Subject: Shelf-reading robot for library stock-taking

Hello,

We run stock-taking for public libraries. At the moment, night staff scan every shelf by hand. We want a robot that drives along the bookcases, reads the books' RFID tags (13.56 MHz, ISO 15693) and photographs the spines. We expect to take 40 a year.

The bookcases have six shelves, with book centres every 360 mm from 250 to 2,050 mm above the floor. A bookcase may take three runs at most, and changing shelf at most 5 s. The spines are 100 mm from the robot's nearest point. Many aisles are dead ends, so it must work in both directions. Between bookcases it should do at least 0.4 m/s.

It may take up 600 mm of the aisle's width and 700 mm of its length. It parks under a landing, so its parked height is limited to 1,800 mm; the ceilings elsewhere are at 3,000 mm. The mass limit is 90 kg, and staff must be able to roll a dead robot away. There are 10 mm door sills, 1:12 ramps and open stairs.

It must run nine hours at an average of 100 W. Our docks charge 25.6 V batteries at 10 A through two horizontal contacts, 122 and 144 mm above the floor, on the centreline of one end. Staff use our 14-inch touch monitor (VESA 100). It faces the aisle, with its centre between 1,100 and 1,400 mm up.

Readers may still be about. It must stand on a 10 degree tilt and withstand a 150 N push at screen height. Anything that comes down must leave 50 mm for a toe, and parts that close on each other 100 mm for a hand. A moving part that meets someone must stop below 150 N. Nothing may drop when the power fails.

You have sheet metal, machining, casting, moulding, forming, printing, extrusion, rubber, spring, finishing and electronics suppliers within reach, as any builder of service machines does.

Regards,
Library Services Purchasing

# The design

**Six shelves from under an 1,800 mm landing**

Three runs for six shelves means two shelves a run. The top book centre is 250 mm above the parking limit, so something must rise.

| Choice | Option | At the brief's limits | Result |
|---|---|---|---|
| Reading | Six fixed heads | With 320 mm heads the top stands at 2,210 mm | too tall to park |
| | One lifted head | Six runs | too slow |
| | Two lifted heads | Shelves 1+4, 2+5, 3+6 | chosen |
| Upper reach | Fixed column | Must stand near 2,000 mm | too tall to park |
| | Rod that rises out of the body | Parks at 1,664 mm | chosen |
| Lift drive | Toothed belt alone | A torn belt drops the head | rejected |
| | Ball screw, brake on the screw | A torn motor belt drops nothing | chosen |
| Wheels | Sprung one by one | Outside the castors, only springs resist a sideways lean | rejected |
| | Both on one swing axle | They give to the floor together and resist a lean | chosen |

The lower head's centre travels from 215 to 1,025 mm (stroke 810), the upper's from 1,195 to 2,275 mm (stroke 1,080). Each serves three shelves.

**A mast for the upper head, an arm for the lower**

Both lifts stand side by side on one steel plate. Each has an aluminium column, a 15 mm profile rail and a 16 x 10 ball screw.

The upper carriage pushes a 25.4 x 1.6 mm stainless tube through a bush at the column's top. A clamp and a 12.7 mm aluminium hook bring the head down behind the body. The hook comes no nearer than 104 mm to the head cover, which leaves room for a hand; a tube 76 mm shorter would leave 28 mm. At full height the tube stands about 1,280 mm above its bush. A 1.5 kg head, 150 mm off the axis, gives 2.2 N m and bends it about 1.1 mm. If the head meets 100 N going up or down, the moment is 15 N m: 22 MPa in the plain tube, and at least triple at the edge of the 14 mm cable hole. A sideways 100 N at full height is worse: it acts 812 mm above the bush, which gives 81 N m and about 120 MPa there. At the cable hole, 414 mm above the head's centre, it gives 41 N m and, tripled by the hole, at least 185 MPa; 304 yields near 205 MPa, so the hole's edge has to be worked out before release.

The lower carriage carries its head on a 7.94 mm arm through a 16 mm slot in the back. Two bars behind the slot leave an 11 mm gap, and brushes close it.

**Driving and standing on a narrow base**

The robot travels lengthwise, so it is weakest across its width. The battery lies on the aisle's side to balance the lifts, and the base plate is 6.35 mm steel. The driven wheels stand at ±154 mm across, with four castors at the corners.

Two springs of 4 N/mm, squeezed from 132 to 85 mm, give 188 N each. With the axle's own weight, each wheel presses with about 230 N. At the foot of a 1:12 ramp the wheels drop 8.5 mm (castors 205 mm away: 205 / 12 / 2). The stops allow about 14 mm.

**What each axis needs and has**

| Axis | Needs | Has |
|---|---|---|
| Each wheel | 81 kg (the heavier estimate) up 1:12 at 0.5 m/s²: 106 N x 85 mm / 2 = 4.5 N m, plus rolling resistance | 5 N m rated; 12 peak, which the driver caps at 6 |
| Wheel brake | Hold on 1:12: 66 N x 85 mm / 2 = 2.8 N m; on a 10 degree tilt, with ballast, 6.4 N m | 4 N m, too little for the tilt |
| Upper lift | About 5 kg: 49 N | 0.4 N m x 2π x 0.9 / 10 mm = 226 N |
| Lower lift | About 3 kg: 29 N | the same |
| Lift brake | 49 N x 10 mm / 2π = 0.08 N m | 0.5 N m |

Wheels at 340 deg/s give 0.50 m/s. Screws at 600 rpm give 100 mm/s. Ball screws run back, so each has a spring-applied brake on its top end.

**Fingers, toes and stairs**

The lift drivers are set to stop at 100 N. A strut behind the upper head carries a sensor that stops both lifts at a 230 mm gap between the heads, and a rubber buffer that stops them at 100 mm. From 100 mm/s each, the lifts close another 30 mm if they stop within 0.15 s, which leaves a hand 100 mm under the buffer; a sensor that acted at a 120 mm gap would leave 20 mm at most. With the upper head down, the sensor bars the last 380 mm of the lower stroke. Paired shelves are always 1,080 mm apart, so normal work never meets it.

Each end has a lidar, a depth camera, a pressure-sensitive edge and two floor sensors, because the robot works both ways. Stop button and edges act on a safety relay, which opens two contactors in series and lets all four brakes close. A pull knob on the back lifts the wheel brakes by Bowden cables.

**Forty a year: sheet, bar and formed skins**

Forty sets do not carry injection moulds or casting dies.

| Pieces | Material | Process and what it asks |
|---|---|---|
| Skirt, stripe, shells, waist, console | ABS, 3 mm | vacuum formed, so drafted; openings routed |
| Head cover, camera bezels, small blocks, head caps | ABS | filament printed |
| Boss | PETG | filament printed |
| Head housings | ABS | laser cut, bent hot |
| Head fronts, camera windows | acrylic | laser cut |
| Base plate, hatches, castor beams, lift plate | steel S235 | laser cut; threads and reamed holes made in jigs |
| Brackets, ties, screen stand, chain anchors | steel S235 | laser cut and bent |
| Decks, panel, camera arms, head plates | aluminium 5052 | laser cut |
| Posts, columns, guard bars | aluminium 6063 | sawn profile, end ports tapped |
| Swing arms, axle plate, hook, lower arm | aluminium 6061 | laser cut plate |
| Carriers, top blocks, clamp | aluminium 6061 | milled |
| Bearing housings, round posts | aluminium 6061 | turned |
| Mast | stainless 304 | sawn tube, polished |
| Boards | FR4 | etched, placed |

Hub motors, castors, rails, ball screws, steppers, brakes, battery, sensors, computers and reader are bought.

**Power and moving leads**

The battery holds 25.6 V x 50 Ah = 1,280 Wh. Two brass strips on one end take the dock's contacts. Each lead is screwed to a brass post on its strip, so no plastic lies in the joint.

Each head's coaxial, lamp and USB leads run through an energy chain of 48 mm bend radius. The upper bundle then goes up inside the mast; the lower is tied under a finger of the arm and passes between the bars.

**Building it, and reaching what wears**

1. Rim, edges and skirt go on the base plate, then swing axle, castor beams, deck, stripe and lower rear shell.
2. Both lifts are built on the bench. Laminated shims are peeled until each nut stands on its screw's line. Each top block is tightened with its carriage run up.
3. The lifts go in from above, then electronics panel, upper frame, waist, upper shells, console and head cover.
4. Hook, heads, battery and lower front shell follow.
5. Wheels, castors, lidars and wheel driver go in last, from below, and come out the same way with the robot on a stand.

The battery slides out forward once the lower front shell and one strap are off.

**Against the brief**

None of the changes asked for below is in the model that follows, and each holds up its release.

| Target | Verdict |
|---|---|
| Book centres 250 to 2,050 mm, three runs | met: 215 to 1,025 and 1,195 to 2,275 mm |
| Shelf change in 5 s | met: 3.6 s plus ramps |
| 0.4 m/s, both directions | met: 0.50 m/s, and just met at the 0.4 m/s to which it must keep (see the blow below) |
| Tags at 100 mm, spine pictures | to be tested; the upper head stands 23 mm further back, and range is estimated at 190 mm |
| 600 x 700 mm | met: 543 x 598 mm over heads, contacts and edge |
| 1,800 mm parked, 3,000 mm raised | met: 1,664 and 2,744 mm |
| 90 kg | 73 kg estimated; a sum over the pieces comes nearer 81; to be weighed |
| Nine hours at 100 W | met when new: 10.2 h down to the 20 % at which it docks; the battery must be changed once it holds under 1,125 Wh |
| Dock contacts, monitor | met: strips at 122 and 144 mm; VESA 100, centre near 1,270 mm |
| Ramps | met on torque: with the ballast asked for below, a steady climb takes 3.1 of the 5 N m rated, which leaves 45 N for rolling resistance, and speeding up takes 4.9 of the capped 6; over a ramp's crest the wheels rise 8.5 mm of the 11.7 that their stops allow |
| 10 mm sills | 18 mm clearance; **missed** from a standstill, as the wheels are capped at 6 N m and a square edge takes 230 N x 40 mm = 9.2 N m; a run-up is to be tested, but doesn't help a robot that stops at a sill: the driver must lift its cap there with nobody near, if the tyres grip, or the buyer be asked for wedges |
| Dead robot rolled away | met: hand release |
| 10 degree tilt | to be tested; with heads up the mass centre is estimated at 556 mm, which shifts 98 of the 147 mm available; **missed** lengthwise, where it rolls: the brakes hold 2 x 4 N m / 85 mm = 94 N and 88 kg pull 150 N, so each must hold over 6.4 N m |
| 150 N push at the screen | **missed**: at the lighter 73 kg, 716 N x 147 / 1,269 mm = 83 N |
| 50 mm for a toe | met: 55 mm |
| 100 mm for a hand | met between the heads (200 mm) and between hook and head cover (104 mm); not shown under the strut's buffer, where 100 mm stay only if the lifts stop within 0.15 s: that must be timed, and the sensor reach further if they don't; **missed** between the arm and its slot's ends: 25 mm |
| Stop below 150 N | lifts set to 100 N, to be tested; wheels' push not yet shown: their driver caps each at 6 N m, which gives 2 x 6 N m / 85 mm = 141 N, where their peak of 12 N m would give 282 N; 7 % more torque breaks the limit, so the cap must be set by a measured push; the blow **missed** at 0.5 m/s: 88 kg carry 11 J, which 150 N takes 73 mm to stop, and the edge is 11 mm deep; the robot creeps at 0.1 m/s near anyone its lidars or cameras see, and that blow is to be tested; for those they miss, it must keep to 0.4 m/s and get soft bumpers that give by at least 47 mm, whose room has to be worked out |
| No drop without power | met: brakes on both screws |
| Stairs | **missed** at full speed; still to be tested |

The push is the price of a narrow base: 150 N would need wheels and castors about 120 mm further out on the shelf's side, where the lower head comes down. Those on the aisle's side would need about 105 mm too, as a push from behind tips it at 716 N x 161 / 1,269 mm = 91 N, and tyres and heads would then span 628 mm. So the robot must get ballast low in its base, to 88 kg in all, and its wheels and castors must go about 75 and 60 mm out, which makes 583 mm; how they pass the lower head has to be worked out, and the push tested. A push on an end tips it at 716 N x 193 / 1,269 mm = 109 N or less, so the castors must also go about 60 mm further out there, half of it for the lean that the sprung wheels allow; over a ramp's crest the wheels then rise 11 mm, which their stops allow. The toe room does not clear a whole foot, and the lower head has no contact sensor of its own. That head must get pressure-sensitive edges, and its lift stop 30 mm higher to keep the toe room under them; how their lead reaches the safety relay, whose eleven sockets are all taken, has to be worked out. The brushes keep fingers out only as brushes do. A band moving with the arm must close the slot instead; its return has to be worked out. At full speed the brakes need about 0.1 m, so the leading castors can pass a stair's edge before the driven wheels stop short of it. The floor sensors must look forward past the robot's end and see the edge 0.2 m ahead of the castors (0.12 m of braking at 88 kg, 0.05 m in 0.1 s of delay, 0.03 m to spare), not 0.05 m; where they can stand for that has to be worked out.

design.py (build123d, millimetres) builds the pieces and their assembly, and ends with product, the parts list, where each made piece names the folder of its shop programs. Its other words: bodies: what moves as one, the first standing still; joins: how the copies of a body hold; joints: a tree, each at 0 in the pose drawn; stops: copies that meet at the end of a range; couples: gears, screws, belts and cables; rolls: how it runs on the floor; springs: their two ends; cables: drawn only; order: each copy with the way it comes from, and how far; show: about six seconds of the product at work; along: threaded on before the wire is fixed; bends: pressed aside as the other moves; yearly: how many are made in a year; spec: the ratings, loads, sizes and flows of such a product; drives: what moves each axis; tools: tool points with their payload. Part 1 of 5:

FILE: design.py
"""Library shelf-scanning robot. It drives along y, with its screen toward the aisle (-x) and two RFID heads toward the shelf (+x)."""

import functools
import math

from build123d import *


LOW = (Align.CENTER, Align.CENTER, Align.MIN)
HIGH = (Align.CENTER, Align.CENTER, Align.MAX)
UP, DOWN, FRONT, REAR, NEAR, AWAY = (0, 0, 1), (0, 0, -1), (-1, 0, 0), (1, 0, 0), (0, -1, 0), (0, 1, 0)
SIDES = (-1, 1)
FAR = 400  # reach of a cut that goes right through
CLEARANCE = {3: 3.4, 4: 4.5, 5: 5.5, 6: 6.6, 8: 9}
PITCH = {3: 0.5, 4: 0.7, 5: 0.8, 6: 1, 8: 1.25}
TAP_DRILL = {3: 2.5, 4: 3.3, 5: 4.2, 6: 5, 8: 6.8}
SUNK_HEAD = {4: 9, 5: 11.2}
CLINCH_HOLE = {4: 5.4, 5: 6.4}  # sheet too thin for a thread takes a self-clinching nut
SHEET, PLATE, THICK, SLAB = 3.04, 4.76, 6.35, 7.94  # stock thicknesses
HALF_INCH = 12.7
LEAD_IN = 0.5


def sin(degrees):
    return math.sin(math.radians(degrees))


def cos(degrees):
    return math.cos(math.radians(degrees))


def tan(degrees):
    return math.tan(math.radians(degrees))


def four(x, y):
    """The corners of a rectangle about the origin."""
    return [(a * x, b * y) for a in SIDES for b in SIDES]


def around(radius, angles):
    return [(radius * cos(a), radius * sin(a)) for a in angles]


def shifted(points, x, y):
    return [(x + u, y + v) for u, v in points]


def angle_path(foot, leg, thickness):
    """The middle line of an angle with its heel at the origin, its foot along x and its leg along z."""
    return [(foot, thickness / 2), (thickness / 2, thickness / 2), (thickness / 2, leg)]


def at(point, facing=UP, along=None):
    """A place whose z looks along facing, and whose x lies along."""
    return Location(Plane(point, x_dir=along, z_dir=facing))


def spots(points, z, facing=UP):
    return [at((x, y, z), facing) for x, y in points]


def on(bases, *places):
    """Each of the places on each of the bases."""
    return [base * place for base in bases for place in places]


# ================================================================ sizes
# ---------------------------------------------------------------- levels of the frame
BASE_Z = 28
FLOOR_Z = BASE_Z + THICK
POST_D, POST_L, POST_THREAD = 12.7, 146, 18
DECK_Z = FLOOR_Z + POST_L
DECK_TOP = DECK_Z + PLATE
LOWER_POST_L, UPPER_POST_L = 621, 290
MID_Z = DECK_TOP + LOWER_POST_L
MID_TOP = MID_Z + SHEET
TOP_Z = MID_TOP + UPPER_POST_L
TOP_TOP = TOP_Z + SHEET

# ---------------------------------------------------------------- skin
WALL = 3  # of every formed shell
GAP = 0.4  # at every seam
GLUE, COAT = 0.1, 0.06  # a bond line, and the paint under a switch
RING_CROWN = 850  # radius of the ends of skirt, stripe and waist
HALF_CROWN, SEAM_DRAFT = 1900, 3.2  # ends of the white shells, and their slope at the seam
LOWER_BACK, UPPER_BACK = 185, 180  # the flat backs
STRIPE_RISE = 15

# rows: height, front, back, half length, corner radius
BASE_PLAN = (-187, 187, 286, 40)
SKIRT = [(FLOOR_Z, -190, 190, 289, 42), (178, -194, 194, 293, 46)]
STRIPE = [(SKIRT[1][0] + GAP, -196, 196, 295, 48), (DECK_TOP + STRIPE_RISE + WALL, -194, 194, 293, 46)]
WAIST = [(681, -167, 184, 235, 38), (MID_TOP + WALL, -135, 176, 226, 38)]
LOWER_SHELL = [(170, -193, LOWER_BACK, 298, 44), (290, -192, LOWER_BACK, 275, 42), (400, -191, LOWER_BACK, 258, 40), (500, -189, LOWER_BACK, 248, 38), (600, -181, LOWER_BACK, 241, 38), (715, -161, LOWER_BACK, 236, 38)]
UPPER_SHELL = [(780, -144, UPPER_BACK, 234, 35), (900, -143, UPPER_BACK, 237, 35), (1020, -148, UPPER_BACK, 240, 35), (1140, -165, UPPER_BACK, 242, 35), (1260, -175, UPPER_BACK, 242, 35), (1380, -177, UPPER_BACK, 242, 35)]
SKIRT_EDGE, RING_EDGE = 9, 5
LOWER_Z = (STRIPE[1][0] + GAP, WAIST[0][0] - GAP)
UPPER_Z = WAIST[1][0] + GAP
LOWER_SEAM, UPPER_SEAM = (0, 0), (2, 5.5)  # x of the seam at the waist's top, and its lean toward the front
LOWER_SEAM_SCREWS, UPPER_SEAM_SCREWS = (280, 465, 641), (835, 1007, 1174)
SEAM_BLOCK_W, SEAM_BLOCK_H, SEAM_BLOCK_T, SEAM_SCREW_OFF = 40, 22, 11, 12
INSERT_D, INSERT_L = 5, 6
BACK_SCREWS = {"Lower": (300, 630), "Upper": (860, 1060)}
ARM_SLOT_W, ARM_SLOT_Z = 16, (250, 1187)  # it ends 25 beyond the arm's travel, and two guard bars with brushes close it from behind
VENT_W, VENT_L, VENT_PITCH, VENT_COUNT, VENT_Y = 7, 70, 14, 5, (-95, 150)
VENT_Z = {"Lower": 470, "Upper": 1200}

LIDAR_SLOT_Z, LIDAR_SLOT_H, LIDAR_SLOT_R, LIDAR_SLOT_Y = 77, 20, 9.5, 238  # the slot wraps round the corners as far as LIDAR_SLOT_Y
SKIRT_FLANGE, SKIRT_TAB_W, SKIRT_TAB_L, SKIRT_END_SCREWS, SKIRT_SIDE_SCREWS = 11, 24, 18, four(62, 266), four(170, 104)
SKIRT_SCREWS = SKIRT_END_SCREWS + SKIRT_SIDE_SCREWS
SKIRT_BLOCK_W, SKIRT_BLOCK_H, SKIRT_BLOCK_L, SKIRT_BLOCK_SCREW = 24, 20, 44, 36
SKIRT_BLOCK_Y, SKIRT_BLOCK_TURNS = 140, (-90, 87.6, 92.4)  # two on each side, one on the near end and two over the charging block
STRIPE_OPENING, STRIPE_SCREWS = (344, 520, 30), four(70, 272)
WAIST_OPENING, WAIST_SCREWS = (-114, 170, 190, 12), [(x, side * 202) for x in (-85, 95) for side in SIDES]
WAIST_LEAN = math.degrees(math.atan2(WAIST[1][1] - WAIST[0][1], WAIST[1][0] - WAIST[0][0]))
BOSS_Z, BOSS_D, BOSS_T, BOSS_TOP_D, BOSS_TOP_T = 747, 176, 5, 148, 4
WAIST_FACE = Plane((WAIST[0][1] + (BOSS_Z - WAIST[0][0]) * tan(WAIST_LEAN), 0, BOSS_Z), NEAR, (-cos(WAIST_LEAN), 0, sin(WAIST_LEAN)))
BUTTON_Y, STOP_HOLE, START_HOLE = 135, 16.5, 22.5
EYE_Z, EYE_X, EYE_W, EYE_H, EYE_R = 711, 5, 116, 46, 14  # the bezel of the depth camera
EYE_BOX_W, EYE_BOX_H, EYE_BOX_R, EYE_DEPTH, EYE_PROUD, EYE_WALL = 104, 36, 9, 19, 3, 2.4  # so shallow that the waist lifts off over the tower
EYE_Y = 233 + EYE_PROUD
EYE_GLASS_T, EYE_SINK, EYE_SCREW = 2, 3, 22.5
GRILLE_SLOT, GRILLE_RADII, GRILLE_SPAN = 3.175, (4, 10, 16, 22), (35, 145)  # fans of arcs that overlap like scales; webs part the rings
GRILLE_PITCH, GRILLE_ROWS = 42, [(-67, 782, 5), (-88, 762, 5), (-67, 742, 4)]  # x of the first fan, height, count
GRILLE_FANS = [(x + k * GRILLE_PITCH, z) for x, z, count in GRILLE_ROWS for k in range(count)]
CORNER_RINGS_Z = 778  # on each front corner, a fan upward and a fan downward
DOCK_Z, DOCK_W, DOCK_H, DOCK_RIM, DOCK_DEPTH, DOCK_FACE, DOCK_Y = 133, 90, 46, 5, 14, 5, 295  # the charging block on the far end
CONTACT_L, CONTACT_W, CONTACT_Z, CONTACT_SCREW = 66, 12, 11, 22
TERMINAL_L, TERMINAL_WAY = 10, 11  # a brass post on the back of each contact stands free in the block, and takes the lead

SHOULDER_Z, SHOULDER_SLOPE = 1240, 29  # the white shells end on this plane
SHOULDER = Plane((0, 0, SHOULDER_Z), (cos(SHOULDER_SLOPE), 0, sin(SHOULDER_SLOPE)), (-sin(SHOULDER_SLOPE), 0, cos(SHOULDER_SLOPE)))
CONSOLE_PLAN = (1220, -167, UPPER_BACK, 242, 35)
RIM_H, RIM_R, RIM_INSIDE_R = 10, 7, 4.2
LEDGE_W, LEDGE_H = 90, 3.4  # trimming leaves a narrow ledge on the rim's back
NOTCH = [(106, 1034), (134, 1130), (215, 1157)]  # half of the lip's outline on the front: y, z
NOTCH_R, NOTCH_RISE, NOTCH_ROOM = (16, 18), 34, 4.6
LIP_FOOT, LIP_LEAN = (-145, NOTCH[0][1]), 8.5  # x and z of the lip's foot; it ends in a plane that leans out with the white front
LIP = Plane((LIP_FOOT[0] - 4.5, 0, LIP_FOOT[1]), AWAY, (cos(LIP_LEAN), 0, sin(LIP_LEAN)))
SCREEN_X, SCREEN_Z, SCREEN_LEAN = -66, 1269, 29
SCREEN = Plane((SCREEN_X, 0, SCREEN_Z), NEAR, (-cos(SCREEN_LEAN), 0, sin(SCREEN_LEAN)))
WINDOW_W, WINDOW_H, WINDOW_R = 304, 168, 3.5
HUMP_BELOW, HUMP_ABOVE, HUMP_HALF, HUMP_DRAFT, HUMP_FALL = 122, 114, 176, 12, 22
HUMP_TOP = Plane(SCREEN.from_local_coords((0, HUMP_ABOVE)), (cos(HUMP_FALL), 0, -sin(HUMP_FALL)), (sin(HUMP_FALL), 0, cos(HUMP_FALL)))
HUMP_R, CREASE_R, BLEND_R = 12, 30, 5
MAST_OPENING = (24, 169, 84, 8)  # in the console: from x, to x, half width, corner
HEAD_COVER = [(1300, 17, 177, 113, 11), (1370, 18, 177, 110, 11), (1420, 21, 177, 103, 11), (1465, 30, 176, 95, 11), (1500, 41, 175, 87, 11)]
HEAD_EDGE, HEAD_BOSS_D, ROD_HOLE = 9, 14, 28

# ---------------------------------------------------------------- drive base
RIM_W, RIM_T = 8, 10
EDGE_W, EDGE_H, EDGE_Z, EDGE_WRAP = 11, 7, 27, 20  # on each end the dark rim is a safety edge, which stands out beyond the skin and reaches so many degrees round the corners
CLIFF_AT, LEAD_SLOT = (102, 258), (80, 250, 12)  # a floor sensor ahead of each castor; its lead and the edge's rise through a slot: x, from y, width
WHEEL_D, WHEEL_W, WHEEL_X = 170, 44, 154
WHEEL_ROOM, AXLE_ROOM, TYRE_ROOM = (126, 179, 90), (90, 34), 24  # a wheel drops out through the base plate: from x, to x, half length; and it rises into the deck
AXLE_D, AXLE_FLAT, AXLE_END, AXLE_Z, AXLE_PLAY, AXLE_SLOT = 16, 6.5, 10, WHEEL_D / 2, 0.04, 16.2
AXLE_CAP_L, AXLE_CAP_T, AXLE_CAP_SCREW, AXLE_NIP = 44, 9.53, 15, 0.3  # the cap bears on the axle's flat, so far short of the arm
PIVOT_Y, PIVOT_RISE, PIVOT_R, PIVOT_D, PIVOT_L = -146, 13, 12, 10, 40  # both wheels ride on one swing axle: they give to the floor together, and stay stiff against a lean
PIVOT_SEAT = 9.98  # reamed under size: only the press fit holds the pin in its block
PIVOT_Z = FLOOR_Z + PIVOT_RISE
BUSH_OD, BUSH_L, BUSH_FLANGE, BUSH_T, BUSH_PLAY = 12, 17, 18, 1, 0.1  # flanged plain bush 10 x 12 x 17
BUSH_PRESS = 0.06  # plastic bushes are sold so much over their reamed seats
SWING_X, SWING_T, SWING_FOOT, SWING_TOP = 117.5, 19.05, AXLE_Z - AXLE_FLAT + AXLE_NIP, 100
PIVOT_X, PIVOT_BLOCK_L, PIVOT_SCREW = SWING_X - SWING_T - BUSH_T - BUSH_PLAY, 40, 13
AXLE_PLATE_Y, AXLE_PLATE_SCREWS = (-80, 46), [(side * SWING_X, y) for side in SIDES for y in (-70, -40, 36)]
AXLE_PLATE_TOP = SWING_TOP + HALF_INCH
BUFFER_D, BUFFER_H, BUFFER_R = 15, 10, 1.5
SWING_BUFFERS, DROOP_STANDOFF, BUMP_STANDOFF = [(side * 75, -36) for side in SIDES], 45, 48  # the wheels drop 14 and rise 11.7; the foot and the crest of a 1:12 ramp take 8.5
SPRING_OD, SPRING_WIRE, SPRING_COILS, SPRING_FREE = 34, 3.2, 9, 132  # 4 N/mm: each wheel presses with 230 N, so that 58 % of the weight is driven
SPRING_L, SPRING_SEAT, SPRINGS = DECK_TOP - SWING_TOP, 37, [(side * 32, 0) for side in SIDES]
CAP_L, CAP_W, CAP_SCREWS = 136, 40, [(side * 60, 0) for side in SIDES]
CASTOR_H, CASTOR_D, CASTOR_TRAIL, CASTOR_PLATE, CASTOR_PITCH, CASTOR_WELL = 85, 63, 12, 60, 24, 91  # 63 mm plate castor; it passes its well
CASTOR_RELIEF = 94  # the skirt's flange and the rim are cut back to this circle, so that the wheel swivels past them
CASTOR_X, CASTOR_Y, BEAM_POST_X, BEAM_POST_OFF = 134, 205, 76, 19
CASTORS, DECK_POSTS = four(CASTOR_X, CASTOR_Y), four(150, 120) + four(BEAM_POST_X, CASTOR_Y)
BEAM_POSTS, BEAM_POST_L = [point for side in SIDES for point in shifted(four(BEAM_POST_X, BEAM_POST_OFF), 0, side * CASTOR_Y)], CASTOR_H - FLOOR_Z
HATCH_Z, HATCH_LAP, HATCH_SCREW_OFF = BASE_Z - SHEET, 14, 7  # the wheel driver and each lidar stand on a hatch, and come out downward with it
BATTERY_W, BATTERY_L, BATTERY_H, BATTERY_BACK, BATTERY_RISE = 132, 300, 150, -48, 20  # on the aisle's side, where it balances the lifts; it slides out over the stripe
BATTERY_Z = DECK_TOP + BATTERY_RISE + SHEET
BATTERY_STANDOFFS, BATTERY_LIP, KEY_WAY = shifted(four(47, 90), -113, 0), 22, 12
BATTERY_TRAY_PATH = angle_path(BATTERY_W + SHEET, BATTERY_LIP, SHEET)
PAD_L, PAD_T, PAD_FITTED, PAD_Y = 50, 6, 4, 120  # foam, squeezed by a third
STRAP_W, STRAP_Z, STRAP_END = 25, 245, 183
TRAY_RISE, TRAY_Y, TRAY_ROOM, TRAY_SCREW, TRAY_TONGUE = 30, 236, 4.5, (100, 244), (35, 216)
TRAY_Z = FLOOR_Z + TRAY_RISE
LIDAR_Y, LIDAR_D, LIDAR_H, LIDAR_BODY, LIDAR_FEET = 259, 44, 22, (66, 46, 22), four(26, 11)
LIDAR_RISE, LIDAR_ROOM, LIDAR_SHIFT = 14, (37, 212, 276), 8  # its opening: half width, from y, to y; it is drawn in so far to pass the skirt's flange
LIDAR_Z = BASE_Z + LIDAR_RISE + LIDAR_BODY[2]
FUSE_AT, FUSE_SIZE = (-130, 205), (44, 24, 24)  # on the deck, beside the battery's plugs
CONTACTOR_AT, CONTACTOR_SIZE = (6, 215), (96, 64, 52, 8)  # on the deck: length, width, height, sockets
SECOND_AT, SECOND_SIZE = (102, 237), (50, 40, 44, 2)  # the second contactor, in series with the first
CONTACTOR_LINKS, SECOND_LINKS = [(side * 16, 17) for side in SIDES], [(side * 8, 0) for side in SIDES]  # the terminals on their tops
RESISTOR_AT, RESISTOR_SIZE = (94, 135), (50, 28, 22, 1)
WHEEL_DRIVER_Y, WHEEL_DRIVER_SIZE, WHEEL_DRIVER_ROOM = 108, (150, 97, 31), (90, 52)  # its opening: half length, half width
WHEEL_DRIVER_SOCKETS, WHEEL_DRIVER_ROW = 10, 20  # on its top
ISOLATOR_AT, ISOLATOR_THREAD, ISOLATOR_WAY = (171, 204, 250), 22, 38  # its knob lies under the skin of the back, behind a hole
RELEASE_AT = (ISOLATOR_AT[0], -ISOLATOR_AT[1], ISOLATOR_AT[2])  # the knob that frees the wheel brakes stands out of the back, at the other end
BRACKET_W, BRACKET_FOOT, BRACKET_SCREW = 44, 32, (22, 14)
BRACKET_PATH = angle_path(BRACKET_FOOT, ISOLATOR_AT[2] + BRACKET_W / 2 - DECK_TOP, SHEET)
DECK_PLAN = (-186, 186, 284, 42)
POWER_WAY, SIGNAL_WAY, CHARGE_WAY, NEAR_WAY = DECK_WAYS = [(27, 146), (-28, 122), (-62, 240), (0, -138)]
DECK_WAY_D = 25  # its grommet lets a USB plug through

# ---------------------------------------------------------------- tower
PROFILE, COLUMN_W, PROFILE_R, PROFILE_WALL, RAIL_PAD = 30, 40, 1.5, 2.2, 7
SLOT_MOUTH, SLOT_LIP, SLOT_W, SLOT_DEPTH = 6.2, 1.6, 12, 6.2  # T-slot 6, for M4 hammer nuts
POST_END_THREAD, COLUMN_END_THREAD, PORT_X, PORT_Y = 20, 14, 10.5, 15.5
COLUMN_PORTS, DOWEL_PORTS = [[(side * PORT_X, side * way * PORT_Y) for side in SIDES] for way in SIDES]  # two screws, a dowel and a diamond pin at the foot, four screws at the top
DOWEL_D, DOWEL_L, DOWEL_HOLE_L = 5, 14, 10
DOWEL_SEAT = 5.03  # in the lift plate, reamed over size: the pins slip in once it is zinc plated
DIAMOND_HEAD_L, DIAMOND_LAND, DIAMOND_ANGLE = 5, 1.2, 60  # the second pin of each pair only keeps the piece from turning about the dowel
DIAMOND_PLAY, DIAMOND_PRESS = 0.05, 0.02  # off its head, and on its p6 shank
DIAMOND_STEP = 0.5  # its head takes a smaller hole than its shank, which is thus shut in
DIAMOND_SEAT = DOWEL_SEAT - DIAMOND_STEP
RAIL_LIP = (1.5, 2)  # the rail is pushed against it
FRONT_POST_X, REAR_POST_X = -75, 152
LOWER_POSTS = [(FRONT_POST_X, side * 170) for side in SIDES] + [(REAR_POST_X, side * 165) for side in SIDES]
UPPER_POSTS = [(x, side * 128) for x in (FRONT_POST_X, REAR_POST_X) for side in SIDES]
MID_PLAN, TOP_PLAN = (-110, 169, 211, 36), (-100, 168, 160, 12)
LIFT_WELL, ARM_WELL, CHAIN_WELL = (2, -78, 90), (107, 112), (135.5, 131)  # the bay of the lifts in both decks: from x, from y, to y; and its two steps toward +y
CABLE_SLOT = (-58, -30, 114)  # in the mid deck, under the main computer's plugs: from x, to x, half length
STRAP_LEG, STRAP_TOP = BATTERY_L / 2 + SHEET / 2 + 0.5, FRONT_POST_X - PROFILE / 2 - BATTERY_BACK + BATTERY_W + PAD_FITTED + SHEET / 2
STRAP_PATH = [(-STRAP_END, SHEET / 2), (-STRAP_LEG, SHEET / 2), (-STRAP_LEG, STRAP_TOP), (STRAP_LEG, STRAP_TOP), (STRAP_LEG, SHEET / 2), (STRAP_END, SHEET / 2)]
FRONT_POST_Y = LOWER_POSTS[1][1]
EYE_ARM_H, EYE_ARM_END, EYE_ARM_SCREW, EYE_PLUG_HOLE = 30, 40, 8, 18
PANEL_X = FRONT_POST_X - PROFILE / 2 - PLATE
PANEL_W, PANEL_Z, PANEL_SCREW_Z, PANEL_SLOT_H, PANEL_SLOT_DROP = 370, (360, 710), (415, 695), 26, 28  # its foot keeps the battery down
EAR, EAR_T, PLUG_W, PLUG_L, SOCKET_H, SOCKET_TIER = 11, 2, 9, 8, 16, 24
USB_PLUG = (16, 9, 35)  # USB-A and RJ45 plugs, with their strain relief
UNITS = {  # on the panel: y, z, length, width, height, sockets
    "Upper lift driver": (-112, 452, 104, 75, 34, 8),
    "Safety relay": (0, 452, 66, 75, 58, 11),
    "Lower lift driver": (112, 452, 104, 75, 34, 8),
    "Control computer": (-90, 550, 100, 44, 30, 6),
    "Reader": (-80, 656, 130, 84, 35, 4),
}
BOARD_AT, BOARD_L, BOARD_W, BOARD_T, BOARD_RISE = (80, 626), 150, 110, 1.6, 10
BOARD_HOLES, BOARD_HOLE = four(BOARD_L / 2 - 5, BOARD_W / 2 - 5), 3.2
BOARD_SOCKETS, BOARD_SOCKET_PITCH, SOCKET_PEG = 9, 14, 4.6
PEGGED = (0, 1, 2, 3, 5, 7)  # the Micro-Fit 3.0 sockets among them, each with a peg
COMPUTER_Z, COMPUTER_SIZE, COMPUTER_EAR = 960, (245, 110, 52, 12), 3  # upright behind the front posts, with its sockets downward
FAN_AT, FAN_S, FAN_T, FAN_PITCH, FAN_BORE = (45, 148), 60, 15, 25, 57
SPEAKER_AT, SPEAKER_SIZE, SPEAKER_SCREW = (-10, 198), (100, 24, 48), 40
MONITOR_SIZE, VESA = (320, 186, 28), 50  # VESA 100
GASKET_T, GASKET_FITTED = 5, 3.4  # foam, squeezed by a third
MONITOR = SCREEN.offset(-WALL - GASKET_FITTED - MONITOR_SIZE[2])
STAND_W, STAND_REACH, STAND_FOOT, STAND_SCREW, STAND_WINDOW = 124, (64, -74), 32, (22, 45), 64
STAND_TIP, STAND_KNEE = [MONITOR.from_local_coords((0, v, -SHEET / 2)) for v in STAND_REACH]
STAND_PATH = [(STAND_KNEE.X + STAND_FOOT, SHEET / 2), (STAND_KNEE.X, SHEET / 2), (STAND_KNEE.X, STAND_KNEE.Z - TOP_TOP), (STAND_TIP.X, STAND_TIP.Z - TOP_TOP)]
STAY_W, STAY_T, STAY_Y, STAY_REACH, STAY_FOOT, STAY_FOOT_SCREW, STAY_SCREWS = 19.05, 3, 103, (31, 96), 27, 19, (47, 80)
STAY_A, STAY_B = [HUMP_TOP.from_local_coords((s, 0, -WALL - STAY_T / 2)) for s in STAY_REACH]
STAY_PATH = [(STAY_A.X - STAY_FOOT, STAY_T / 2), (STAY_A.X, STAY_T / 2), (STAY_A.X, STAY_A.Z - TOP_TOP), (STAY_B.X, STAY_B.Z - TOP_TOP), (STAY_B.X, STAY_T / 2), (STAY_B.X + STAY_FOOT, STAY_T / 2)]
STAY_FEET = (STAY_A.X - STAY_FOOT_SCREW, STAY_B.X + STAY_FOOT_SCREW)
TIE_W, TIE_FOOT, TIE_LEG, TIE_FOOT_SCREW, TIE_LEG_SCREW = 20, 32, 27, 24, 19
TIE_PATH = angle_path(TIE_FOOT, TIE_LEG, SHEET)

# ---------------------------------------------------------------- lifts
LIFTS = {"Upper": (-44, 1080, 10), "Lower": (56, 810, 5)}  # y, stroke, height above the lowest as drawn; the hook stays 104 over the head cover, and the lower head 55 over the floor
LIFT_RISE = 30
LIFT_Z = DECK_TOP + LIFT_RISE + PLATE
LIFT_PLAN, LIFT_EAR, CHAIN_SLOT = (-42, 170, -90, 104), (148, 114), (46, 154, 14.5)  # the ear carries a guard bar, and the upper chain dips through the slot
LIFT_STANDOFFS = [(x, y) for x in (-32, 82) for y in (-80, 96)] + [(160, -80), (160, 36)]
COLUMN_X, SCREW_X, BELT_CENTRES = 55, 131, 135
BELT_ADJUST, NUT_BAR_W, NUT_BAR_L = (-2, 8), 10, 60  # the belt goes over the flanges with the motor 6.4 nearer
MOTOR_X = SCREW_X - BELT_CENTRES
MOTOR_S, MOTOR_L, MOTOR_PITCH, MOTOR_PILOT, MOTOR_FLANGE, MOTOR_SHAFT, ENCODER_L = 56.4, 56, 23.57, 38.1, 5, 21, 20  # NEMA 23
PULLEY_TEETH, BELT_PITCH, BELT_W, PULLEY_HUB, PULLEY_FACE, PULLEY_FLANGE = 20, 5, 9, 8, 11, 1.5  # HTD 5M
RAIL_W, RAIL_H, RAIL_PITCH, RAIL_SINK, BLOCK_TOP, BLOCK_L, BLOCK_PITCH = 15, 15, 60, 5.3, 28, 61.4, 13  # profile rail 15
CARRIAGE_X = COLUMN_X + PROFILE / 2 + BLOCK_TOP
CARRIAGE_W, CARRIAGE_H, BLOCK_APART, CARRIER_SCREW_Y, CARRIER_SCREW_Z = 60, 126, 63, 25, 6
NUT_CARRIER_H, NUT_CARRIER_R = 25, 3
SHIM_T, SHIM_H = 0.91, 23  # peeled in leaves of 0.05 until the ball nut stands on the screw's line, and drawn at its middle thickness
NUT_CARRIER_BACK = CARRIAGE_X + SLAB + SHIM_T - SCREW_X
BALL_SCREW_D, BALL_SCREW_LEAD, JOURNAL_L, DRIVE_END_L = 16, 10, 36, 15  # rolled ball screw 16 x 10
NUT_D, NUT_L, NUT_FLANGE, NUT_SCREWS = 28, 57, (48, 40, 10), around(19, (45, 135, 225, 315))
FIXED_BEARING, FLOATING_BEARING = (12, 28, 8), (10, 26, 8)  # 7001 and 6000
HOUSING_D, HOUSING_H, HOUSING_BORE, SPIGOT_D, SPIGOT_H, COVER_HOLE = 48, 30, 22, 25, 3, 23
HOUSING_SCREWS = around(19, (45, 135, 225, 315))
NIP = 0.3  # the housing ends so far under the outer rings, and its cover clamps them
SPIGOT_PLAY = 0.03  # off each spigot that stands in a reamed hole
TOP_BLOCK_H, TOP_BLOCK_HALF, TOP_BLOCK_EAR, BEARING_POCKET, TOP_BLOCK_HOLE = 16, 26, 10, 12.5, 14
TOP_BLOCK_FLOAT, TOP_BLOCK_EDGE = 6.2, 7  # its holes for M5 let it settle 0.6 each way
BRAKE_D, BRAKE_L, BRAKE_FLANGE, BRAKE_BORE, BRAKE_SCREWS = 46, 28, 3, 6, around(20, (0, 120, 240))
COVER_STANDOFF, COVER_SCREWS = 30, [(88, -30), (112, 10)]
SENSOR_IN, SENSOR_SIZE, SENSOR_TAIL = BUFFER_H + 2, (51, 12, 7), 10  # set in the slot to switch just before the buffer is met
CLIP_D, CLIP_T, CLIP_REACH = 7, 1.2, 11.5  # nylon P-clip
ROD_X, ROD_D, ROD_WALL, ROD_SOCKET, ROD_BORE, ROD_BOSS = 148, 25.4, 1.6, 20, 20, 19
NUT_SEAT, ROD_SEAT = 28.2, 25.5  # bored for the bought nut and the drawn tube
ROD_BUSH_OD, ROD_BUSH_L, ROD_BUSH_FLANGE = 28.575, 19.05, (34.925, 1.57)  # flanged plain bush 1 x 1 1/8 x 3/4 inch
ROD_WAY_D, ROD_WAY_Z, ROD_WAY_TURN = 14, 1619, 45
ROD_SCREW_Z, ROD_KEY_HOLE = 9.5, 6.2  # from the rod's foot; one set screw goes through its wall, and one clamps it
CLAMP_TOP, CLAMP_H, CLAMP_W, CLAMP_SPLIT, CLAMP_CAP, CLAMP_SEAT = 1672, 42, 52, 0.5, 19, 27
CLAMP_SCREWS, CLAMP_SINK, HANGER_SCREW_Z = four(19.5, 13), 5.5, 5.5
HANGER_T, HANGER_DOWEL_Z, HANGER_DOWEL_D, HANGER_DOWEL_L, HANGER_DOWEL_HOLE = HALF_INCH, 15, 6, 20, 12  # a dowel and a diamond pin keep the hanger plumb
HANGER_HOOK, HANGER_LEG, HANGER_CORNER = 1614, 41, (18, 33)
ARM_TOP, ARM_H, ARM_START, LOWER_CARRIER_END = 340, 60, -12, 23
ARM_NOSE, ARM_FLARE, ARM_HEEL, ARM_DEPTH = (31, 28), 205, 20, 175  # its corner is cut back for the cable; outside the skin it deepens
FINGER_X, FINGER_GAP, FINGER_H, FINGER_ROOT = (143, 208), 9.5, 7, 8  # the lower head's cable is tied under it, and so passes midway between the guard bars
TIE_X, CABLE_TIE, CABLE_TIE_HEAD = (149, 176), (2.5, 1), (4.7, 5, 3.6)
ARM_TAPS = shifted(four(10.5, 6), 6.5, 0)  # x and z in the lower carrier's flank
GUARD_S, GUARD_X, GUARD_GAP, GUARD_R = 12.7, 162.5, 11, 1.5  # two bars, with the arm between them; a brush in each closes the gap
GUARD_FACE, GUARD_BACK = 12, 4  # from its port
BRUSH_GROOVE = [(6, 3.5), (2.2, 1), (4.2, 3.2)]  # width and depth of its mouth, in which the bristles bend, its neck and its seat
BRUSH_BACK, BRUSH_T, BRUSH_PARTED = (4, 3), 1.5, 3
CHAIN_W, CHAIN_H, CHAIN_R, CHAIN_END, CHAIN_FLOOR = 24, 15, 48, 24, 4  # energy chain; it bends the coaxial and USB leads at over 10 diameters
ANCHOR_T, ANCHOR_W, ANCHOR_SCREW_OFF, ANCHOR_SCREW, ANCHOR_REACH, ANCHOR_EDGE = 1.9, 24, 6, 18.5, 22, 6
HEAD_GAP, STRUT_Y, STRUT_W, STRUT_TOP, GAP_SENSOR_BACK = 100, 60, 25, 122, 10  # the strut keeps a hand's gap between the heads
HANGER_CLIP = (256, 1470)  # the screw of the clip that holds the upper head's cable

# ---------------------------------------------------------------- scanning heads
HEAD_W, HEAD_H, HEAD_T, HEAD_R, CAP_H = 210, 320, 52, 12, 24
HEADS = {"Upper": (272, 1205), "Lower": (295, 220)}  # x of the back, z of the middle
HEAD_SIDE_SCREW = (38, HEAD_H / 2 - CAP_H - 11)  # depth from the back, height from the middle
CLEAT_Y, CLEAT_W, CLEAT_L = 34, 10, 14  # a third screw in each side holds a cleat behind the front
TONGUE_H, TONGUE_T, TONGUE_LUG, TONGUE_PLAY, PILOT_D, PILOT_L = 18, 3, 11, 0.3, 2.3, 9
FRONT_T, FRONT_DEPTH, FRONT_GROOVE, LENS_HOLE = 3, 45.5, 5, 22
HEAD_PLATE_T, HEAD_PLATE_W, HEAD_PLATE_Z = PLATE, 198, (-60, 134)
HANGER_SCREWS, ARM_END_SCREWS, STRUT_SCREWS = (-45, 40, 120), (-45, 15, 70, 106), (70, 106)
BRACE_X, BRACE_Y, BRACE_CORNER, BRACE_SCREW_X, BRACE_SCREW_Y = 218, (-75, 102), (18, 15), (226, 264), (-60, 40)
HEAD_STANDOFFS = shifted(four(78, 80), 0, 32) + [(44, 79), (46, -13)]  # four corners, and one beside each socket
HEAD_BOARD_RISE, HEAD_WAY, HEAD_WAY_D = 20, (26, 77), 12
HEAD_BOARD_W, HEAD_BOARD_H, HEAD_BOARD_WINDOW, CROSSBAR, CAMERA_SCREW = 180, 244, (104, 42), 40, 14
HEAD_PATH = [(-HEAD_W / 2 + WALL / 2, HEAD_T), (-HEAD_W / 2 + WALL / 2, WALL / 2), (HEAD_W / 2 - WALL / 2, WALL / 2), (HEAD_W / 2 - WALL / 2, HEAD_T)]
ARM_Y = LIFTS["Lower"][0] + CARRIAGE_W / 2 + SLAB / 2
ARM_END, BRACE_TOP = HEADS["Lower"][0] - HEAD_PLATE_T, ARM_TOP + SLAB
FINGER_Z = ARM_TOP + FINGER_GAP
GUARDS = [(GUARD_X, ARM_Y + side * (GUARD_GAP / 2 + GUARD_FACE)) for side in SIDES]
STRUT_X = HEADS["Upper"][0] - HEAD_PLATE_T - STRUT_W / 2
STRUT_FOOT = BRACE_TOP + BUFFER_H + HEADS["Upper"][1] - HEADS["Lower"][1] - HEAD_H - HEAD_GAP
GAP_SENSOR_Z = STRUT_FOOT + GAP_SENSOR_BACK + SENSOR_SIZE[0] - SENSOR_TAIL


def column_length(lift):
    return LIFTS[lift][1] + CARRIAGE_H + 2 * BUFFER_H


def column_top(lift):
    return LIFT_Z + column_length(lift)


def rail_holes(lift):
    """Heights of the rail's screws above the column's middle."""
    count = (column_length(lift) - 18) // RAIL_PITCH + 1
    return [(k - (count - 1) / 2) * RAIL_PITCH for k in range(count)]


def carriage_z(lift):
    """Height of the middle of the carriage and of its nut carrier."""
    return LIFT_Z + BUFFER_H + LIFTS[lift][2] + CARRIAGE_H / 2


ROD_Z = carriage_z("Upper") + NUT_CARRIER_H / 2 - ROD_SOCKET
ROD_L = CLAMP_TOP - ROD_Z
ROD_OFF = (ROD_X - SCREW_X, -LIFTS["Upper"][0])  # from the ball screw
COVER_SEAT = column_top("Upper") + TOP_BLOCK_H + COVER_STANDOFF
CARRIAGE_ANCHORS = {  # each heel; its z runs along the leg
    "Upper": at((ROD_X - CHAIN_H / 2, 0, carriage_z("Upper") - NUT_CARRIER_H / 2), DOWN, FRONT),
    "Lower": at((SCREW_X + ARM_TAPS[-1][0] - ANCHOR_SCREW, ARM_Y + SLAB / 2, carriage_z("Lower")), AWAY, REAR),
}


def moving_end(lift):
    """The middle of the chain's end on the carriage."""
    return (CARRIAGE_ANCHORS[lift] * Pos(-CHAIN_H / 2, 0, ANCHOR_REACH)).position


def fixed_end(lift):
    """The middle of the chain's end on the column, level with the middle of the stroke."""
    _, stroke, rise = LIFTS[lift]
    return moving_end(lift) + Vector(-2 * CHAIN_R, 0, stroke / 2 - rise)


def column_anchor(lift):
    """The heel of the angle on the column's far flank: ahead of the upper chain, and behind the lower."""
    x, _, z = fixed_end(lift)
    return Vector(x + (CHAIN_H / 2 if lift == "Lower" else -CHAIN_H / 2 - ANCHOR_T), LIFTS[lift][0] + COLUMN_W / 2, z)


def anchor_sizes(lift=None):
    """From the heel to the screws in the foot, and to the chain's screw; without a lift, of the angle on each carriage."""
    return (COLUMN_X - column_anchor(lift).X, fixed_end(lift).Y - column_anchor(lift).Y) if lift else (ANCHOR_SCREW, ANCHOR_REACH)


def anchor_path(lift=None):
    screws, reach = anchor_sizes(lift)
    return angle_path(screws + ANCHOR_EDGE, reach + CHAIN_W / 2, ANCHOR_T)


# ================================================================ features that many pieces have
def holes(points, diameter):
    """Round holes in the open sketch."""
    with Locations(*points):
        Circle(diameter / 2, mode=Mode.SUBTRACT)


def plate_between(x0, x1, y0, y1, corner, mode=Mode.ADD):
    with Locations(((x0 + x1) / 2, (y0 + y1) / 2)):
        RectangleRounded(x1 - x0, y1 - y0, corner, mode=mode)


def turned(profile):
    """A solid of revolution about z through (radius, z) points."""
    with BuildPart() as solid:
        with BuildSketch(Plane.XZ):
            Polygon(*profile, align=None)
        revolve(axis=Axis.Z)
    return solid.part


def sink(places, profile):
    """Cuts a round hole of that (radius, depth) profile into the open part at each place."""
    cutter = turned([(0, 1), (profile[0][0], 1), *[(r, -depth) for r, depth in profile], *([(0, -profile[-1][1])] if profile[-1][0] else [])])
    with Locations(*places):
        add(cutter, mode=Mode.SUBTRACT)


def through(places, diameter, depth, lead_in=0):
    r = diameter / 2
    sink(places, [(r + lead_in, 0), (r, lead_in), (r, depth - lead_in), (r + lead_in, depth)] if lead_in else [(r, 0), (r, depth)])


def tapped(places, size, depth):
    """Blind threads, drilled three pitches deeper."""
    r, drilled = TAP_DRILL[size] / 2, depth + 3 * PITCH[size]
    sink(places, [(size / 2, 0), (size / 2, depth), (r, depth), (r, drilled), (0, drilled + r / tan(59))])


def blind(places, diameter, depth):
    """Plain holes that end in the drill's point."""
    r = diameter / 2
    sink(places, [(r, 0), (r, depth), (0, depth + r / tan(59))])


def countersunk(places, size, depth):
    r, head = CLEARANCE[size] / 2, SUNK_HEAD[size] / 2
    sink(places, [(head, 0), (r, head - r), (r, depth)])


def counterbored(places, size, bore, sunk, depth):
    sink(places, [(bore / 2, 0), (bore / 2, sunk), (CLEARANCE[size] / 2, sunk), (CLEARANCE[size] / 2, depth)])


def folded(path, thickness, width, radius=None):
    """A strip along y, bent along a middle line in x and z; the inside radius is its thickness unless given."""
    with BuildPart() as strip:
        with BuildSketch(Plane.XZ):
            with BuildLine():
                FilletPolyline(*path, radius=(radius or thickness) + thickness / 2)
            trace(line_width=thickness)
        extrude(amount=width / 2, both=True)
    return strip.part


# ================================================================ the skin as solids
def ring_plan(front, back, half, corner, inset=0):
    """A rounded rectangle with crowned ends."""
    with BuildSketch() as plan:
        with Locations(((front + back) / 2, 0)):
            Rectangle(back - front - 2 * inset, 2 * half + 40)
        for side in SIDES:
            with Locations((0, side * (half - RING_CROWN))):
                Circle(RING_CROWN - inset, mode=Mode.INTERSECT)
        fillet(plan.vertices(), corner - inset)
    return plan.sketch


def ring_row(rows, z):
    share = (z - rows[0][0]) / (rows[1][0] - rows[0][0])
    return [a + (b - a) * share for a, b in zip(rows[0][1:], rows[1][1:])]


def ring(rows, inset=0, closed=1, edge=RING_EDGE, past=0):
    """A drafted ring, closed with a round edge at its top (1) or bottom (-1), and run on by past at its open end."""
    shut, mouth = rows[::-closed]
    with BuildPart() as solid:
        for z in (shut[0] - closed * inset, mouth[0] - closed * past):
            with BuildSketch(Plane.XY.offset(z)):
                add(ring_plan(*ring_row(rows, z), inset))
        loft(ruled=True)
        fillet(solid.edges().group_by(Axis.Z)[-1 if closed > 0 else 0], edge - inset)
    return solid.part


def seam_x(level, z):
    x, lean = UPPER_SEAM if level == "Upper" else LOWER_SEAM
    return x - (z - WAIST[1][0]) * tan(lean)


def seam_plane(level, side):
    """The edge of the front (-1) or rear (1) half; its z points into that half."""
    return Plane((seam_x(level, 0), 0, 0), AWAY, (side, 0, side * (seam_x(level, 0) - seam_x(level, 1)))).offset(GAP / 2)


def half_plan(face, seam, half, corner, inset=0, past=0):
    """Plan of a shell half, from its flat face to past the seam."""
    side = math.copysign(1, face - seam)
    start, end = face - side * inset, seam - side * past
    with BuildSketch() as plan:
        with Locations(((start + end) / 2, 0)):
            Rectangle(abs(end - start), 2 * half + 20)
        for way in SIDES:
            with Locations((seam - side * HALF_CROWN * sin(SEAM_DRAFT), way * (half - HALF_CROWN * cos(SEAM_DRAFT)))):
                Circle(HALF_CROWN - inset, mode=Mode.INTERSECT)
        fillet(plan.vertices().group_by(Axis.X)[-1 if side > 0 else 0], corner - inset)
    return plan.sketch


@functools.cache
def half_body(level, side, inset=0):
    """The front (-1) or rear (1) half of the upper or lower body, longer than its shell at every edge."""
    with BuildPart() as solid:
        for z, front, back, half, corner in UPPER_SHELL if level == "Upper" else LOWER_SHELL:
            with BuildSketch(Plane.XY.offset(z)):
                add(half_plan(back if side > 0 else front, seam_x(level, z), half, corner, inset, 60 + inset))
        loft()
    return solid.part


@functools.cache
def seam_seats(level):
    """The places of the seam blocks, on the inside of the seam: z looks out, and x toward the half that is screwed."""
    screwed, seats = 1 if level == "Upper" else -1, []
    for way in SIDES:
        for z in UPPER_SEAM_SCREWS if level == "Upper" else LOWER_SEAM_SCREWS:
            hits = [half_body(level, side, WALL).find_intersection_points(Axis((seam_x(level, z), way * FAR, z), (0, -way, 0)))[0] for side in SIDES]
            seats.append(at(hits[0][0], hits[0][1] + hits[1][1], (hits[1][1] - hits[0][1]) * screwed) * Pos(0, 0, -GLUE / 2))
    return seats


SEAM_SCREW = Rot(0, SEAM_DRAFT + math.degrees(SEAM_SCREW_OFF / HALF_CROWN), 0) * Pos(SEAM_SCREW_OFF, 0, 0)  # on a seam block


def notch_outline(half, grow=0):
    """The lip's outline through the points of one half, open toward the top."""
    points = [*half, (half[-1][0], half[-1][1] + 200)]
    with BuildSketch() as outline:
        Polygon(*points, *[(-y, z) for y, z in points[::-1]], align=None)
        for (_, z), radius in zip(half, NOTCH_R):
            fillet([v for v in outline.vertices() if abs(v.Y - z) < 0.01], radius)
        if grow:
            offset(amount=grow, kind=Kind.INTERSECTION)
    return outline.sketch


def valley(inset=0):
    """The scoop between the shoulders; it rises toward the back and ends inside the hump."""
    across = Plane(LIP.origin, AWAY, (cos(NOTCH_RISE), 0, sin(NOTCH_RISE)))
    half = [(y, across.to_local_coords(LIP.from_local_coords((0, (z - LIP.origin.Z) / cos(LIP_LEAN)))).Y) for y, z in NOTCH]
    with BuildPart() as solid:
        with BuildSketch(across.offset(-100)):
            add(notch_outline(half, inset))
        extrude(amount=380)
    return solid.part

def hump(inset=0):
    """Lip, screen face and back slope, between drafted flanks."""
    crease, top, tail = SCREEN.from_local_coords((0, -HUMP_BELOW)), HUMP_TOP.origin, HUMP_TOP.from_local_coords((185, 0))
    foot = crease + (Vector(LIP_FOOT[0], 0, LIP_FOOT[1]) - crease) * 1.4
    with BuildPart() as solid:
        with BuildSketch(Plane.XZ) as side_view:
            Polygon(*[(p.X, p.Z) for p in (tail, top, crease, foot)], (tail.X, tail.Z - 70), align=None)
            for corner, radius in ((crease, CREASE_R), (top, HUMP_R + 3)):
                fillet(side_view.vertices().sort_by_distance((corner.X, corner.Z, 0))[0], radius)
            if inset:
                offset(amount=-inset, kind=Kind.INTERSECTION)
        extrude(amount=300, both=True)
        for side in SIDES:
            normal = SCREEN.z_dir * sin(HUMP_DRAFT) + Vector(0, side * cos(HUMP_DRAFT), 0)
            split(bisect_by=Plane(SCREEN.origin + Vector(0, side * HUMP_HALF, 0), z_dir=normal).offset(-inset), keep=Keep.BOTTOM)
        rim = [e for e in solid.edges() if e.center().Y * e.position_at(0).Y > 1 and (e.center().X < top.X + 20 or e.center().Z > tail.Z) and abs(e.center().X - (foot.X + tail.X) / 2) > 15]
        fillet(rim, HUMP_R - inset)
        split(bisect_by=Plane.XY.offset(LIP_FOOT[1] - 20))
    return solid.part


def console_plan(inset=0):
    z, front, back, half, corner = CONSOLE_PLAN
    with BuildSketch() as plan:
        for face in (front, back):
            add(half_plan(face, seam_x("Upper", z), half, corner, inset))
    return plan.sketch


@functools.cache
def console_body(inset=0):
    """The top of the robot as a solid. With an inset it is the room inside, which spreads out under the rim."""
    with BuildPart() as solid:
        with BuildSketch(Plane.XY.offset(LIP_FOOT[1] - 40)):
            add(console_plan(inset))
        prism = extrude(amount=FAR)
        split(bisect_by=SHOULDER.offset(RIM_H - inset), keep=Keep.BOTTOM)
        fillet(solid.faces().sort_by(Axis.Z)[-1].edges(), RIM_INSIDE_R if inset else RIM_R)
        if inset:
            with BuildSketch(Plane.XZ):
                ends = [(x, SHOULDER_Z + GAP + x * tan(SHOULDER_SLOPE)) for x in (UPPER_BACK + 30, CONSOLE_PLAN[1] - 30)]
                Polygon(*ends, *[(x, LIP_FOOT[1] - 70) for x, _ in ends[::-1]], align=None)
            extrude(amount=CONSOLE_PLAN[3] + 30, both=True)
        else:
            ledge = split(prism, SHOULDER.offset(LEDGE_H), keep=Keep.BOTTOM, mode=Mode.PRIVATE)
            add(split(ledge, Plane.YZ.offset(UPPER_BACK - LEDGE_W), mode=Mode.PRIVATE))
        add(valley(inset), mode=Mode.SUBTRACT)
        add(hump(inset))
        fillet([e for e in solid.edges(Select.NEW) if e.center().X < MAST_OPENING[1] - 25], BLEND_R + inset)
    return solid.part


def head_cover_body(inset=0):
    with BuildPart() as solid:
        for z, front, back, half, corner in HEAD_COVER:
            with BuildSketch(Plane.XY.offset(z - inset * (z == HEAD_COVER[-1][0]))):
                plate_between(front + inset, back - inset, inset - half, half - inset, corner - inset)
        loft()
        fillet(solid.edges().group_by(Axis.Z)[-1], HEAD_EDGE - inset)
    return solid.part


def end_plane(side):
    """Looks at the near (-1) or far (1) end from outside; its y is up."""
    return Plane((0, 0, 0), (-side, 0, 0), (0, side, 0))


def corner_plane(side):
    """Looks at a front corner of the waist from outside; its y is up."""
    front, _, half, corner = ring_row(WAIST, CORNER_RINGS_Z)
    return Plane((front + corner, side * (half - corner - 6), 0), (-side, -1, 0), (-1, side, 0))


def grille_fans(centres):
    """Nested arcs about each centre or place."""
    with BuildSketch() as fans:
        with Locations(*centres):
            for radius in GRILLE_RADII:
                add(arc_slot(radius))
    return fans.sketch


def arc_slot(radius):
    with BuildSketch() as slot:
        with BuildLine(mode=Mode.PRIVATE):
            arc = CenterArc((0, 0), radius, GRILLE_SPAN[0], GRILLE_SPAN[1] - GRILLE_SPAN[0])
        SlotArc(arc, GRILLE_SLOT)
    return slot.sketch


def back_cuts(level):
    """The arm's slot, the vents and the holes for the two knobs of a rear shell, in y and z."""
    with BuildSketch() as cuts:
        with Locations((ARM_Y, sum(ARM_SLOT_Z) / 2)):
            SlotOverall(ARM_SLOT_Z[1] - ARM_SLOT_Z[0], ARM_SLOT_W, rotation=90)
        if level:
            with Locations(*[(y, VENT_Z[level]) for y in VENT_Y]):
                with GridLocations(0, VENT_PITCH, 1, VENT_COUNT):
                    SlotOverall(VENT_L, VENT_W)
        if level == "Lower":
            with Locations(ISOLATOR_AT[1:], RELEASE_AT[1:]):
                Circle(ISOLATOR_WAY / 2)
    return cuts.sketch


def back_screws(level):
    """y and z of the screws that hold a rear shell on the posts."""
    return [(y, z) for x, y in (UPPER_POSTS if level == "Upper" else LOWER_POSTS) if x == REAR_POST_X for z in BACK_SCREWS[level]]


# ================================================================ shells
def skirt_opening():
    with BuildSketch() as opening:
        add(ring_plan(*SKIRT[0][1:], SKIRT_FLANGE))
        with Locations(*[(x, y + math.copysign(SKIRT_TAB_L / 2, y)) for x, y in SKIRT_END_SCREWS]):
            RectangleRounded(SKIRT_TAB_W, 2 * SKIRT_TAB_L, 6, mode=Mode.SUBTRACT)
        with Locations(*[(x + math.copysign(SKIRT_TAB_L / 2, x), y) for x, y in SKIRT_SIDE_SCREWS]):
            RectangleRounded(2 * SKIRT_TAB_L, SKIRT_TAB_W, 6, mode=Mode.SUBTRACT)
        (end_x, end_y), (side_x, side_y) = SKIRT_END_SCREWS[-1], SKIRT_SIDE_SCREWS[-1]
        roots = [v for v in opening.vertices() if abs(v.Y) > end_y + 3 and abs(abs(v.X) - end_x) < SKIRT_TAB_W]
        fillet(roots + [v for v in opening.vertices() if abs(v.X) > side_x + 3 and abs(abs(v.Y) - side_y) < SKIRT_TAB_W], 4)
        with Locations(*CASTORS):
            Circle(CASTOR_RELIEF / 2)
    return opening.sketch


def make_skirt():
    with BuildPart() as skirt:
        add(ring(SKIRT, 0, -1, SKIRT_EDGE))
        add(ring(SKIRT, WALL, -1, SKIRT_EDGE, 1), mode=Mode.SUBTRACT)
        with BuildSketch(Plane.XY.offset(FLOOR_Z)):
            add(skirt_opening())
            with Locations(*SKIRT_SCREWS):
                Circle(CLEARANCE[4] / 2)
        extrude(amount=WALL + 1, both=True, mode=Mode.SUBTRACT)
        with BuildSketch(Plane.YZ):
            with Locations(*[(side * (LIDAR_SLOT_Y + 50), LIDAR_SLOT_Z) for side in SIDES]):
                RectangleRounded(100, LIDAR_SLOT_H, LIDAR_SLOT_R)
        extrude(amount=FAR, both=True, mode=Mode.SUBTRACT)
        with BuildSketch(end_plane(1)):
            with Locations((0, DOCK_Z)):
                RectangleRounded(DOCK_W + 1, DOCK_H + 1, 6.5)
        extrude(amount=FAR, mode=Mode.SUBTRACT)
    return skirt.part


def skirt_seats():
    """The places of the skirt blocks, under the deck; x looks at the wall."""
    _, back, half, _ = ring_row(SKIRT, DECK_Z)
    sides = [at((x, y, DECK_Z), UP, (x, 0, 0)) for x, y in four(back - WALL - GLUE, SKIRT_BLOCK_Y)]
    return sides + [Pos(0, math.copysign(1, turn) * (half - RING_CROWN), DECK_Z) * Rot(0, 0, turn) * Pos(RING_CROWN - WALL - 1.2 * GLUE, 0, 0) for turn in SKIRT_BLOCK_TURNS]


SKIRT_BLOCK_SCREWS = [tuple((seat * Pos(-SKIRT_BLOCK_SCREW, 0, 0)).position)[:2] for seat in skirt_seats()]


def make_skirt_block():
    """Glued inside the skirt's top edge and screwed to the deck, which so takes the push of a dock or a foot."""
    draft = (SKIRT[1][2] - SKIRT[0][2]) / (SKIRT[1][0] - SKIRT[0][0])
    with BuildPart() as block:
        with BuildSketch(Plane.XZ):
            Polygon((0, 0), (-SKIRT_BLOCK_L, 0), (-SKIRT_BLOCK_L, -SKIRT_BLOCK_H / 2), (-draft * SKIRT_BLOCK_H, -SKIRT_BLOCK_H), align=None)
        extrude(amount=SKIRT_BLOCK_W / 2, both=True)
        through([(-SKIRT_BLOCK_SCREW, 0, 0)], INSERT_D, SKIRT_BLOCK_H)
    return block.part


def make_stripe():
    with BuildPart() as stripe:
        add(ring(STRIPE))
        add(ring(STRIPE, WALL, past=1), mode=Mode.SUBTRACT)
        with BuildSketch(Plane.XY.offset(STRIPE[1][0])):
            RectangleRounded(*STRIPE_OPENING)
            with Locations(*STRIPE_SCREWS):
                Circle(CLEARANCE[4] / 2)
        extrude(amount=WALL + 1, both=True, mode=Mode.SUBTRACT)
    return stripe.part


def waist_opening():
    front, back, half, corner = WAIST_OPENING
    with BuildSketch() as opening:
        plate_between(front, back, -half, half, corner)
    return opening.sketch


def waist_end_cuts(side):
    """The speaker grille and the depth camera's opening, as seen on end_plane."""
    with BuildSketch() as cuts:
        add(grille_fans([(-side * x, z) for x, z in GRILLE_FANS]))
        with Locations((-side * EYE_X, EYE_Z)):
            RectangleRounded(EYE_BOX_W + 1, EYE_BOX_H + 1, EYE_BOX_R + 0.5)
    return cuts.sketch


def make_waist():
    with BuildPart() as waist:
        add(ring(WAIST))
        add(ring(WAIST, WALL, past=1), mode=Mode.SUBTRACT)
        with BuildSketch(Plane.XY.offset(WAIST[1][0])):
            add(waist_opening())
            with Locations(*WAIST_SCREWS):
                Circle(CLEARANCE[4] / 2)
        extrude(amount=WALL + 1, both=True, mode=Mode.SUBTRACT)
        with BuildSketch(Plane.YZ):
            add(back_cuts(None))
        extrude(amount=FAR, mode=Mode.SUBTRACT)
        for side in SIDES:
            with BuildSketch(end_plane(side)):
                add(waist_end_cuts(side))
            with BuildSketch(corner_plane(side)):
                add(grille_fans([Pos(0, CORNER_RINGS_Z) * Rot(0, 0, turn) for turn in (0, 180)]))
        extrude(amount=FAR, mode=Mode.SUBTRACT)
        through([WAIST_FACE * Pos(BUTTON_Y, 0)], STOP_HOLE, WALL + 1)
        through([WAIST_FACE * Pos(-BUTTON_Y, 0)], START_HOLE, WALL + 1)
    return waist.part


def front_cuts(level):
    """What the boss and the console's lip take from a front shell, in y and z."""
    with BuildSketch() as cuts:
        with Locations((0, BOSS_Z)):
            Circle(BOSS_D / 2 + 0.5)
        if level == "Upper":
            add(notch_outline(NOTCH, NOTCH_ROOM))
    return cuts.sketch


def shell_half(level, side):
    with BuildPart() as shell:
        add(half_body(level, side))
        add(half_body(level, side, WALL), mode=Mode.SUBTRACT)
        split(bisect_by=seam_plane(level, side))
        split(bisect_by=Plane.XY.offset(UPPER_Z if level == "Upper" else LOWER_Z[0]))
        split(bisect_by=SHOULDER if level == "Upper" else Plane.XY.offset(LOWER_Z[1]), keep=Keep.BOTTOM)
        with BuildSketch(Plane.YZ.offset(side * 110)):
            add(back_cuts(level) if side > 0 else front_cuts(level))
            if side > 0:
                with Locations(*back_screws(level)):
                    Circle(CLEARANCE[4] / 2)
        extrude(amount=side * 100, mode=Mode.SUBTRACT)
        if (side > 0) == (level == "Upper"):
            through([seat * SEAM_SCREW * Pos(0, 0, WALL + 1) for seat in seam_seats(level)], CLEARANCE[4], WALL + 2)
    return shell.part


def make_lower_front_shell():
    return shell_half("Lower", -1)


def make_lower_rear_shell():
    return shell_half("Lower", 1)


def make_upper_front_shell():
    return shell_half("Upper", -1)


def make_upper_rear_shell():
    return shell_half("Upper", 1)


def make_seam_block():
    """Glued behind one shell half; the other half is screwed to it."""
    drop = SEAM_BLOCK_W / 2 * tan(SEAM_DRAFT + math.degrees(SEAM_BLOCK_W / 4 / HALF_CROWN))
    with BuildPart() as block:
        with BuildSketch(Plane.XZ):
            Polygon((0, 0), (SEAM_BLOCK_W / 2, -drop), (SEAM_BLOCK_W / 2, -SEAM_BLOCK_T), (-SEAM_BLOCK_W / 2, -SEAM_BLOCK_T), (-SEAM_BLOCK_W / 2, -drop), align=None)
        extrude(amount=SEAM_BLOCK_H / 2, both=True)
        fillet(block.edges().filter_by(Axis.Z), 3)
        through([SEAM_SCREW], INSERT_D, SEAM_BLOCK_T + 1)
    return block.part


def mast_opening():
    front, back, half, corner = MAST_OPENING
    with BuildSketch() as opening:
        plate_between(front, back, -half, half, corner)
    return opening.sketch


CONSOLE_SCREWS = [HUMP_TOP * Pos(s, side * STAY_Y) for s in STAY_SCREWS for side in SIDES]
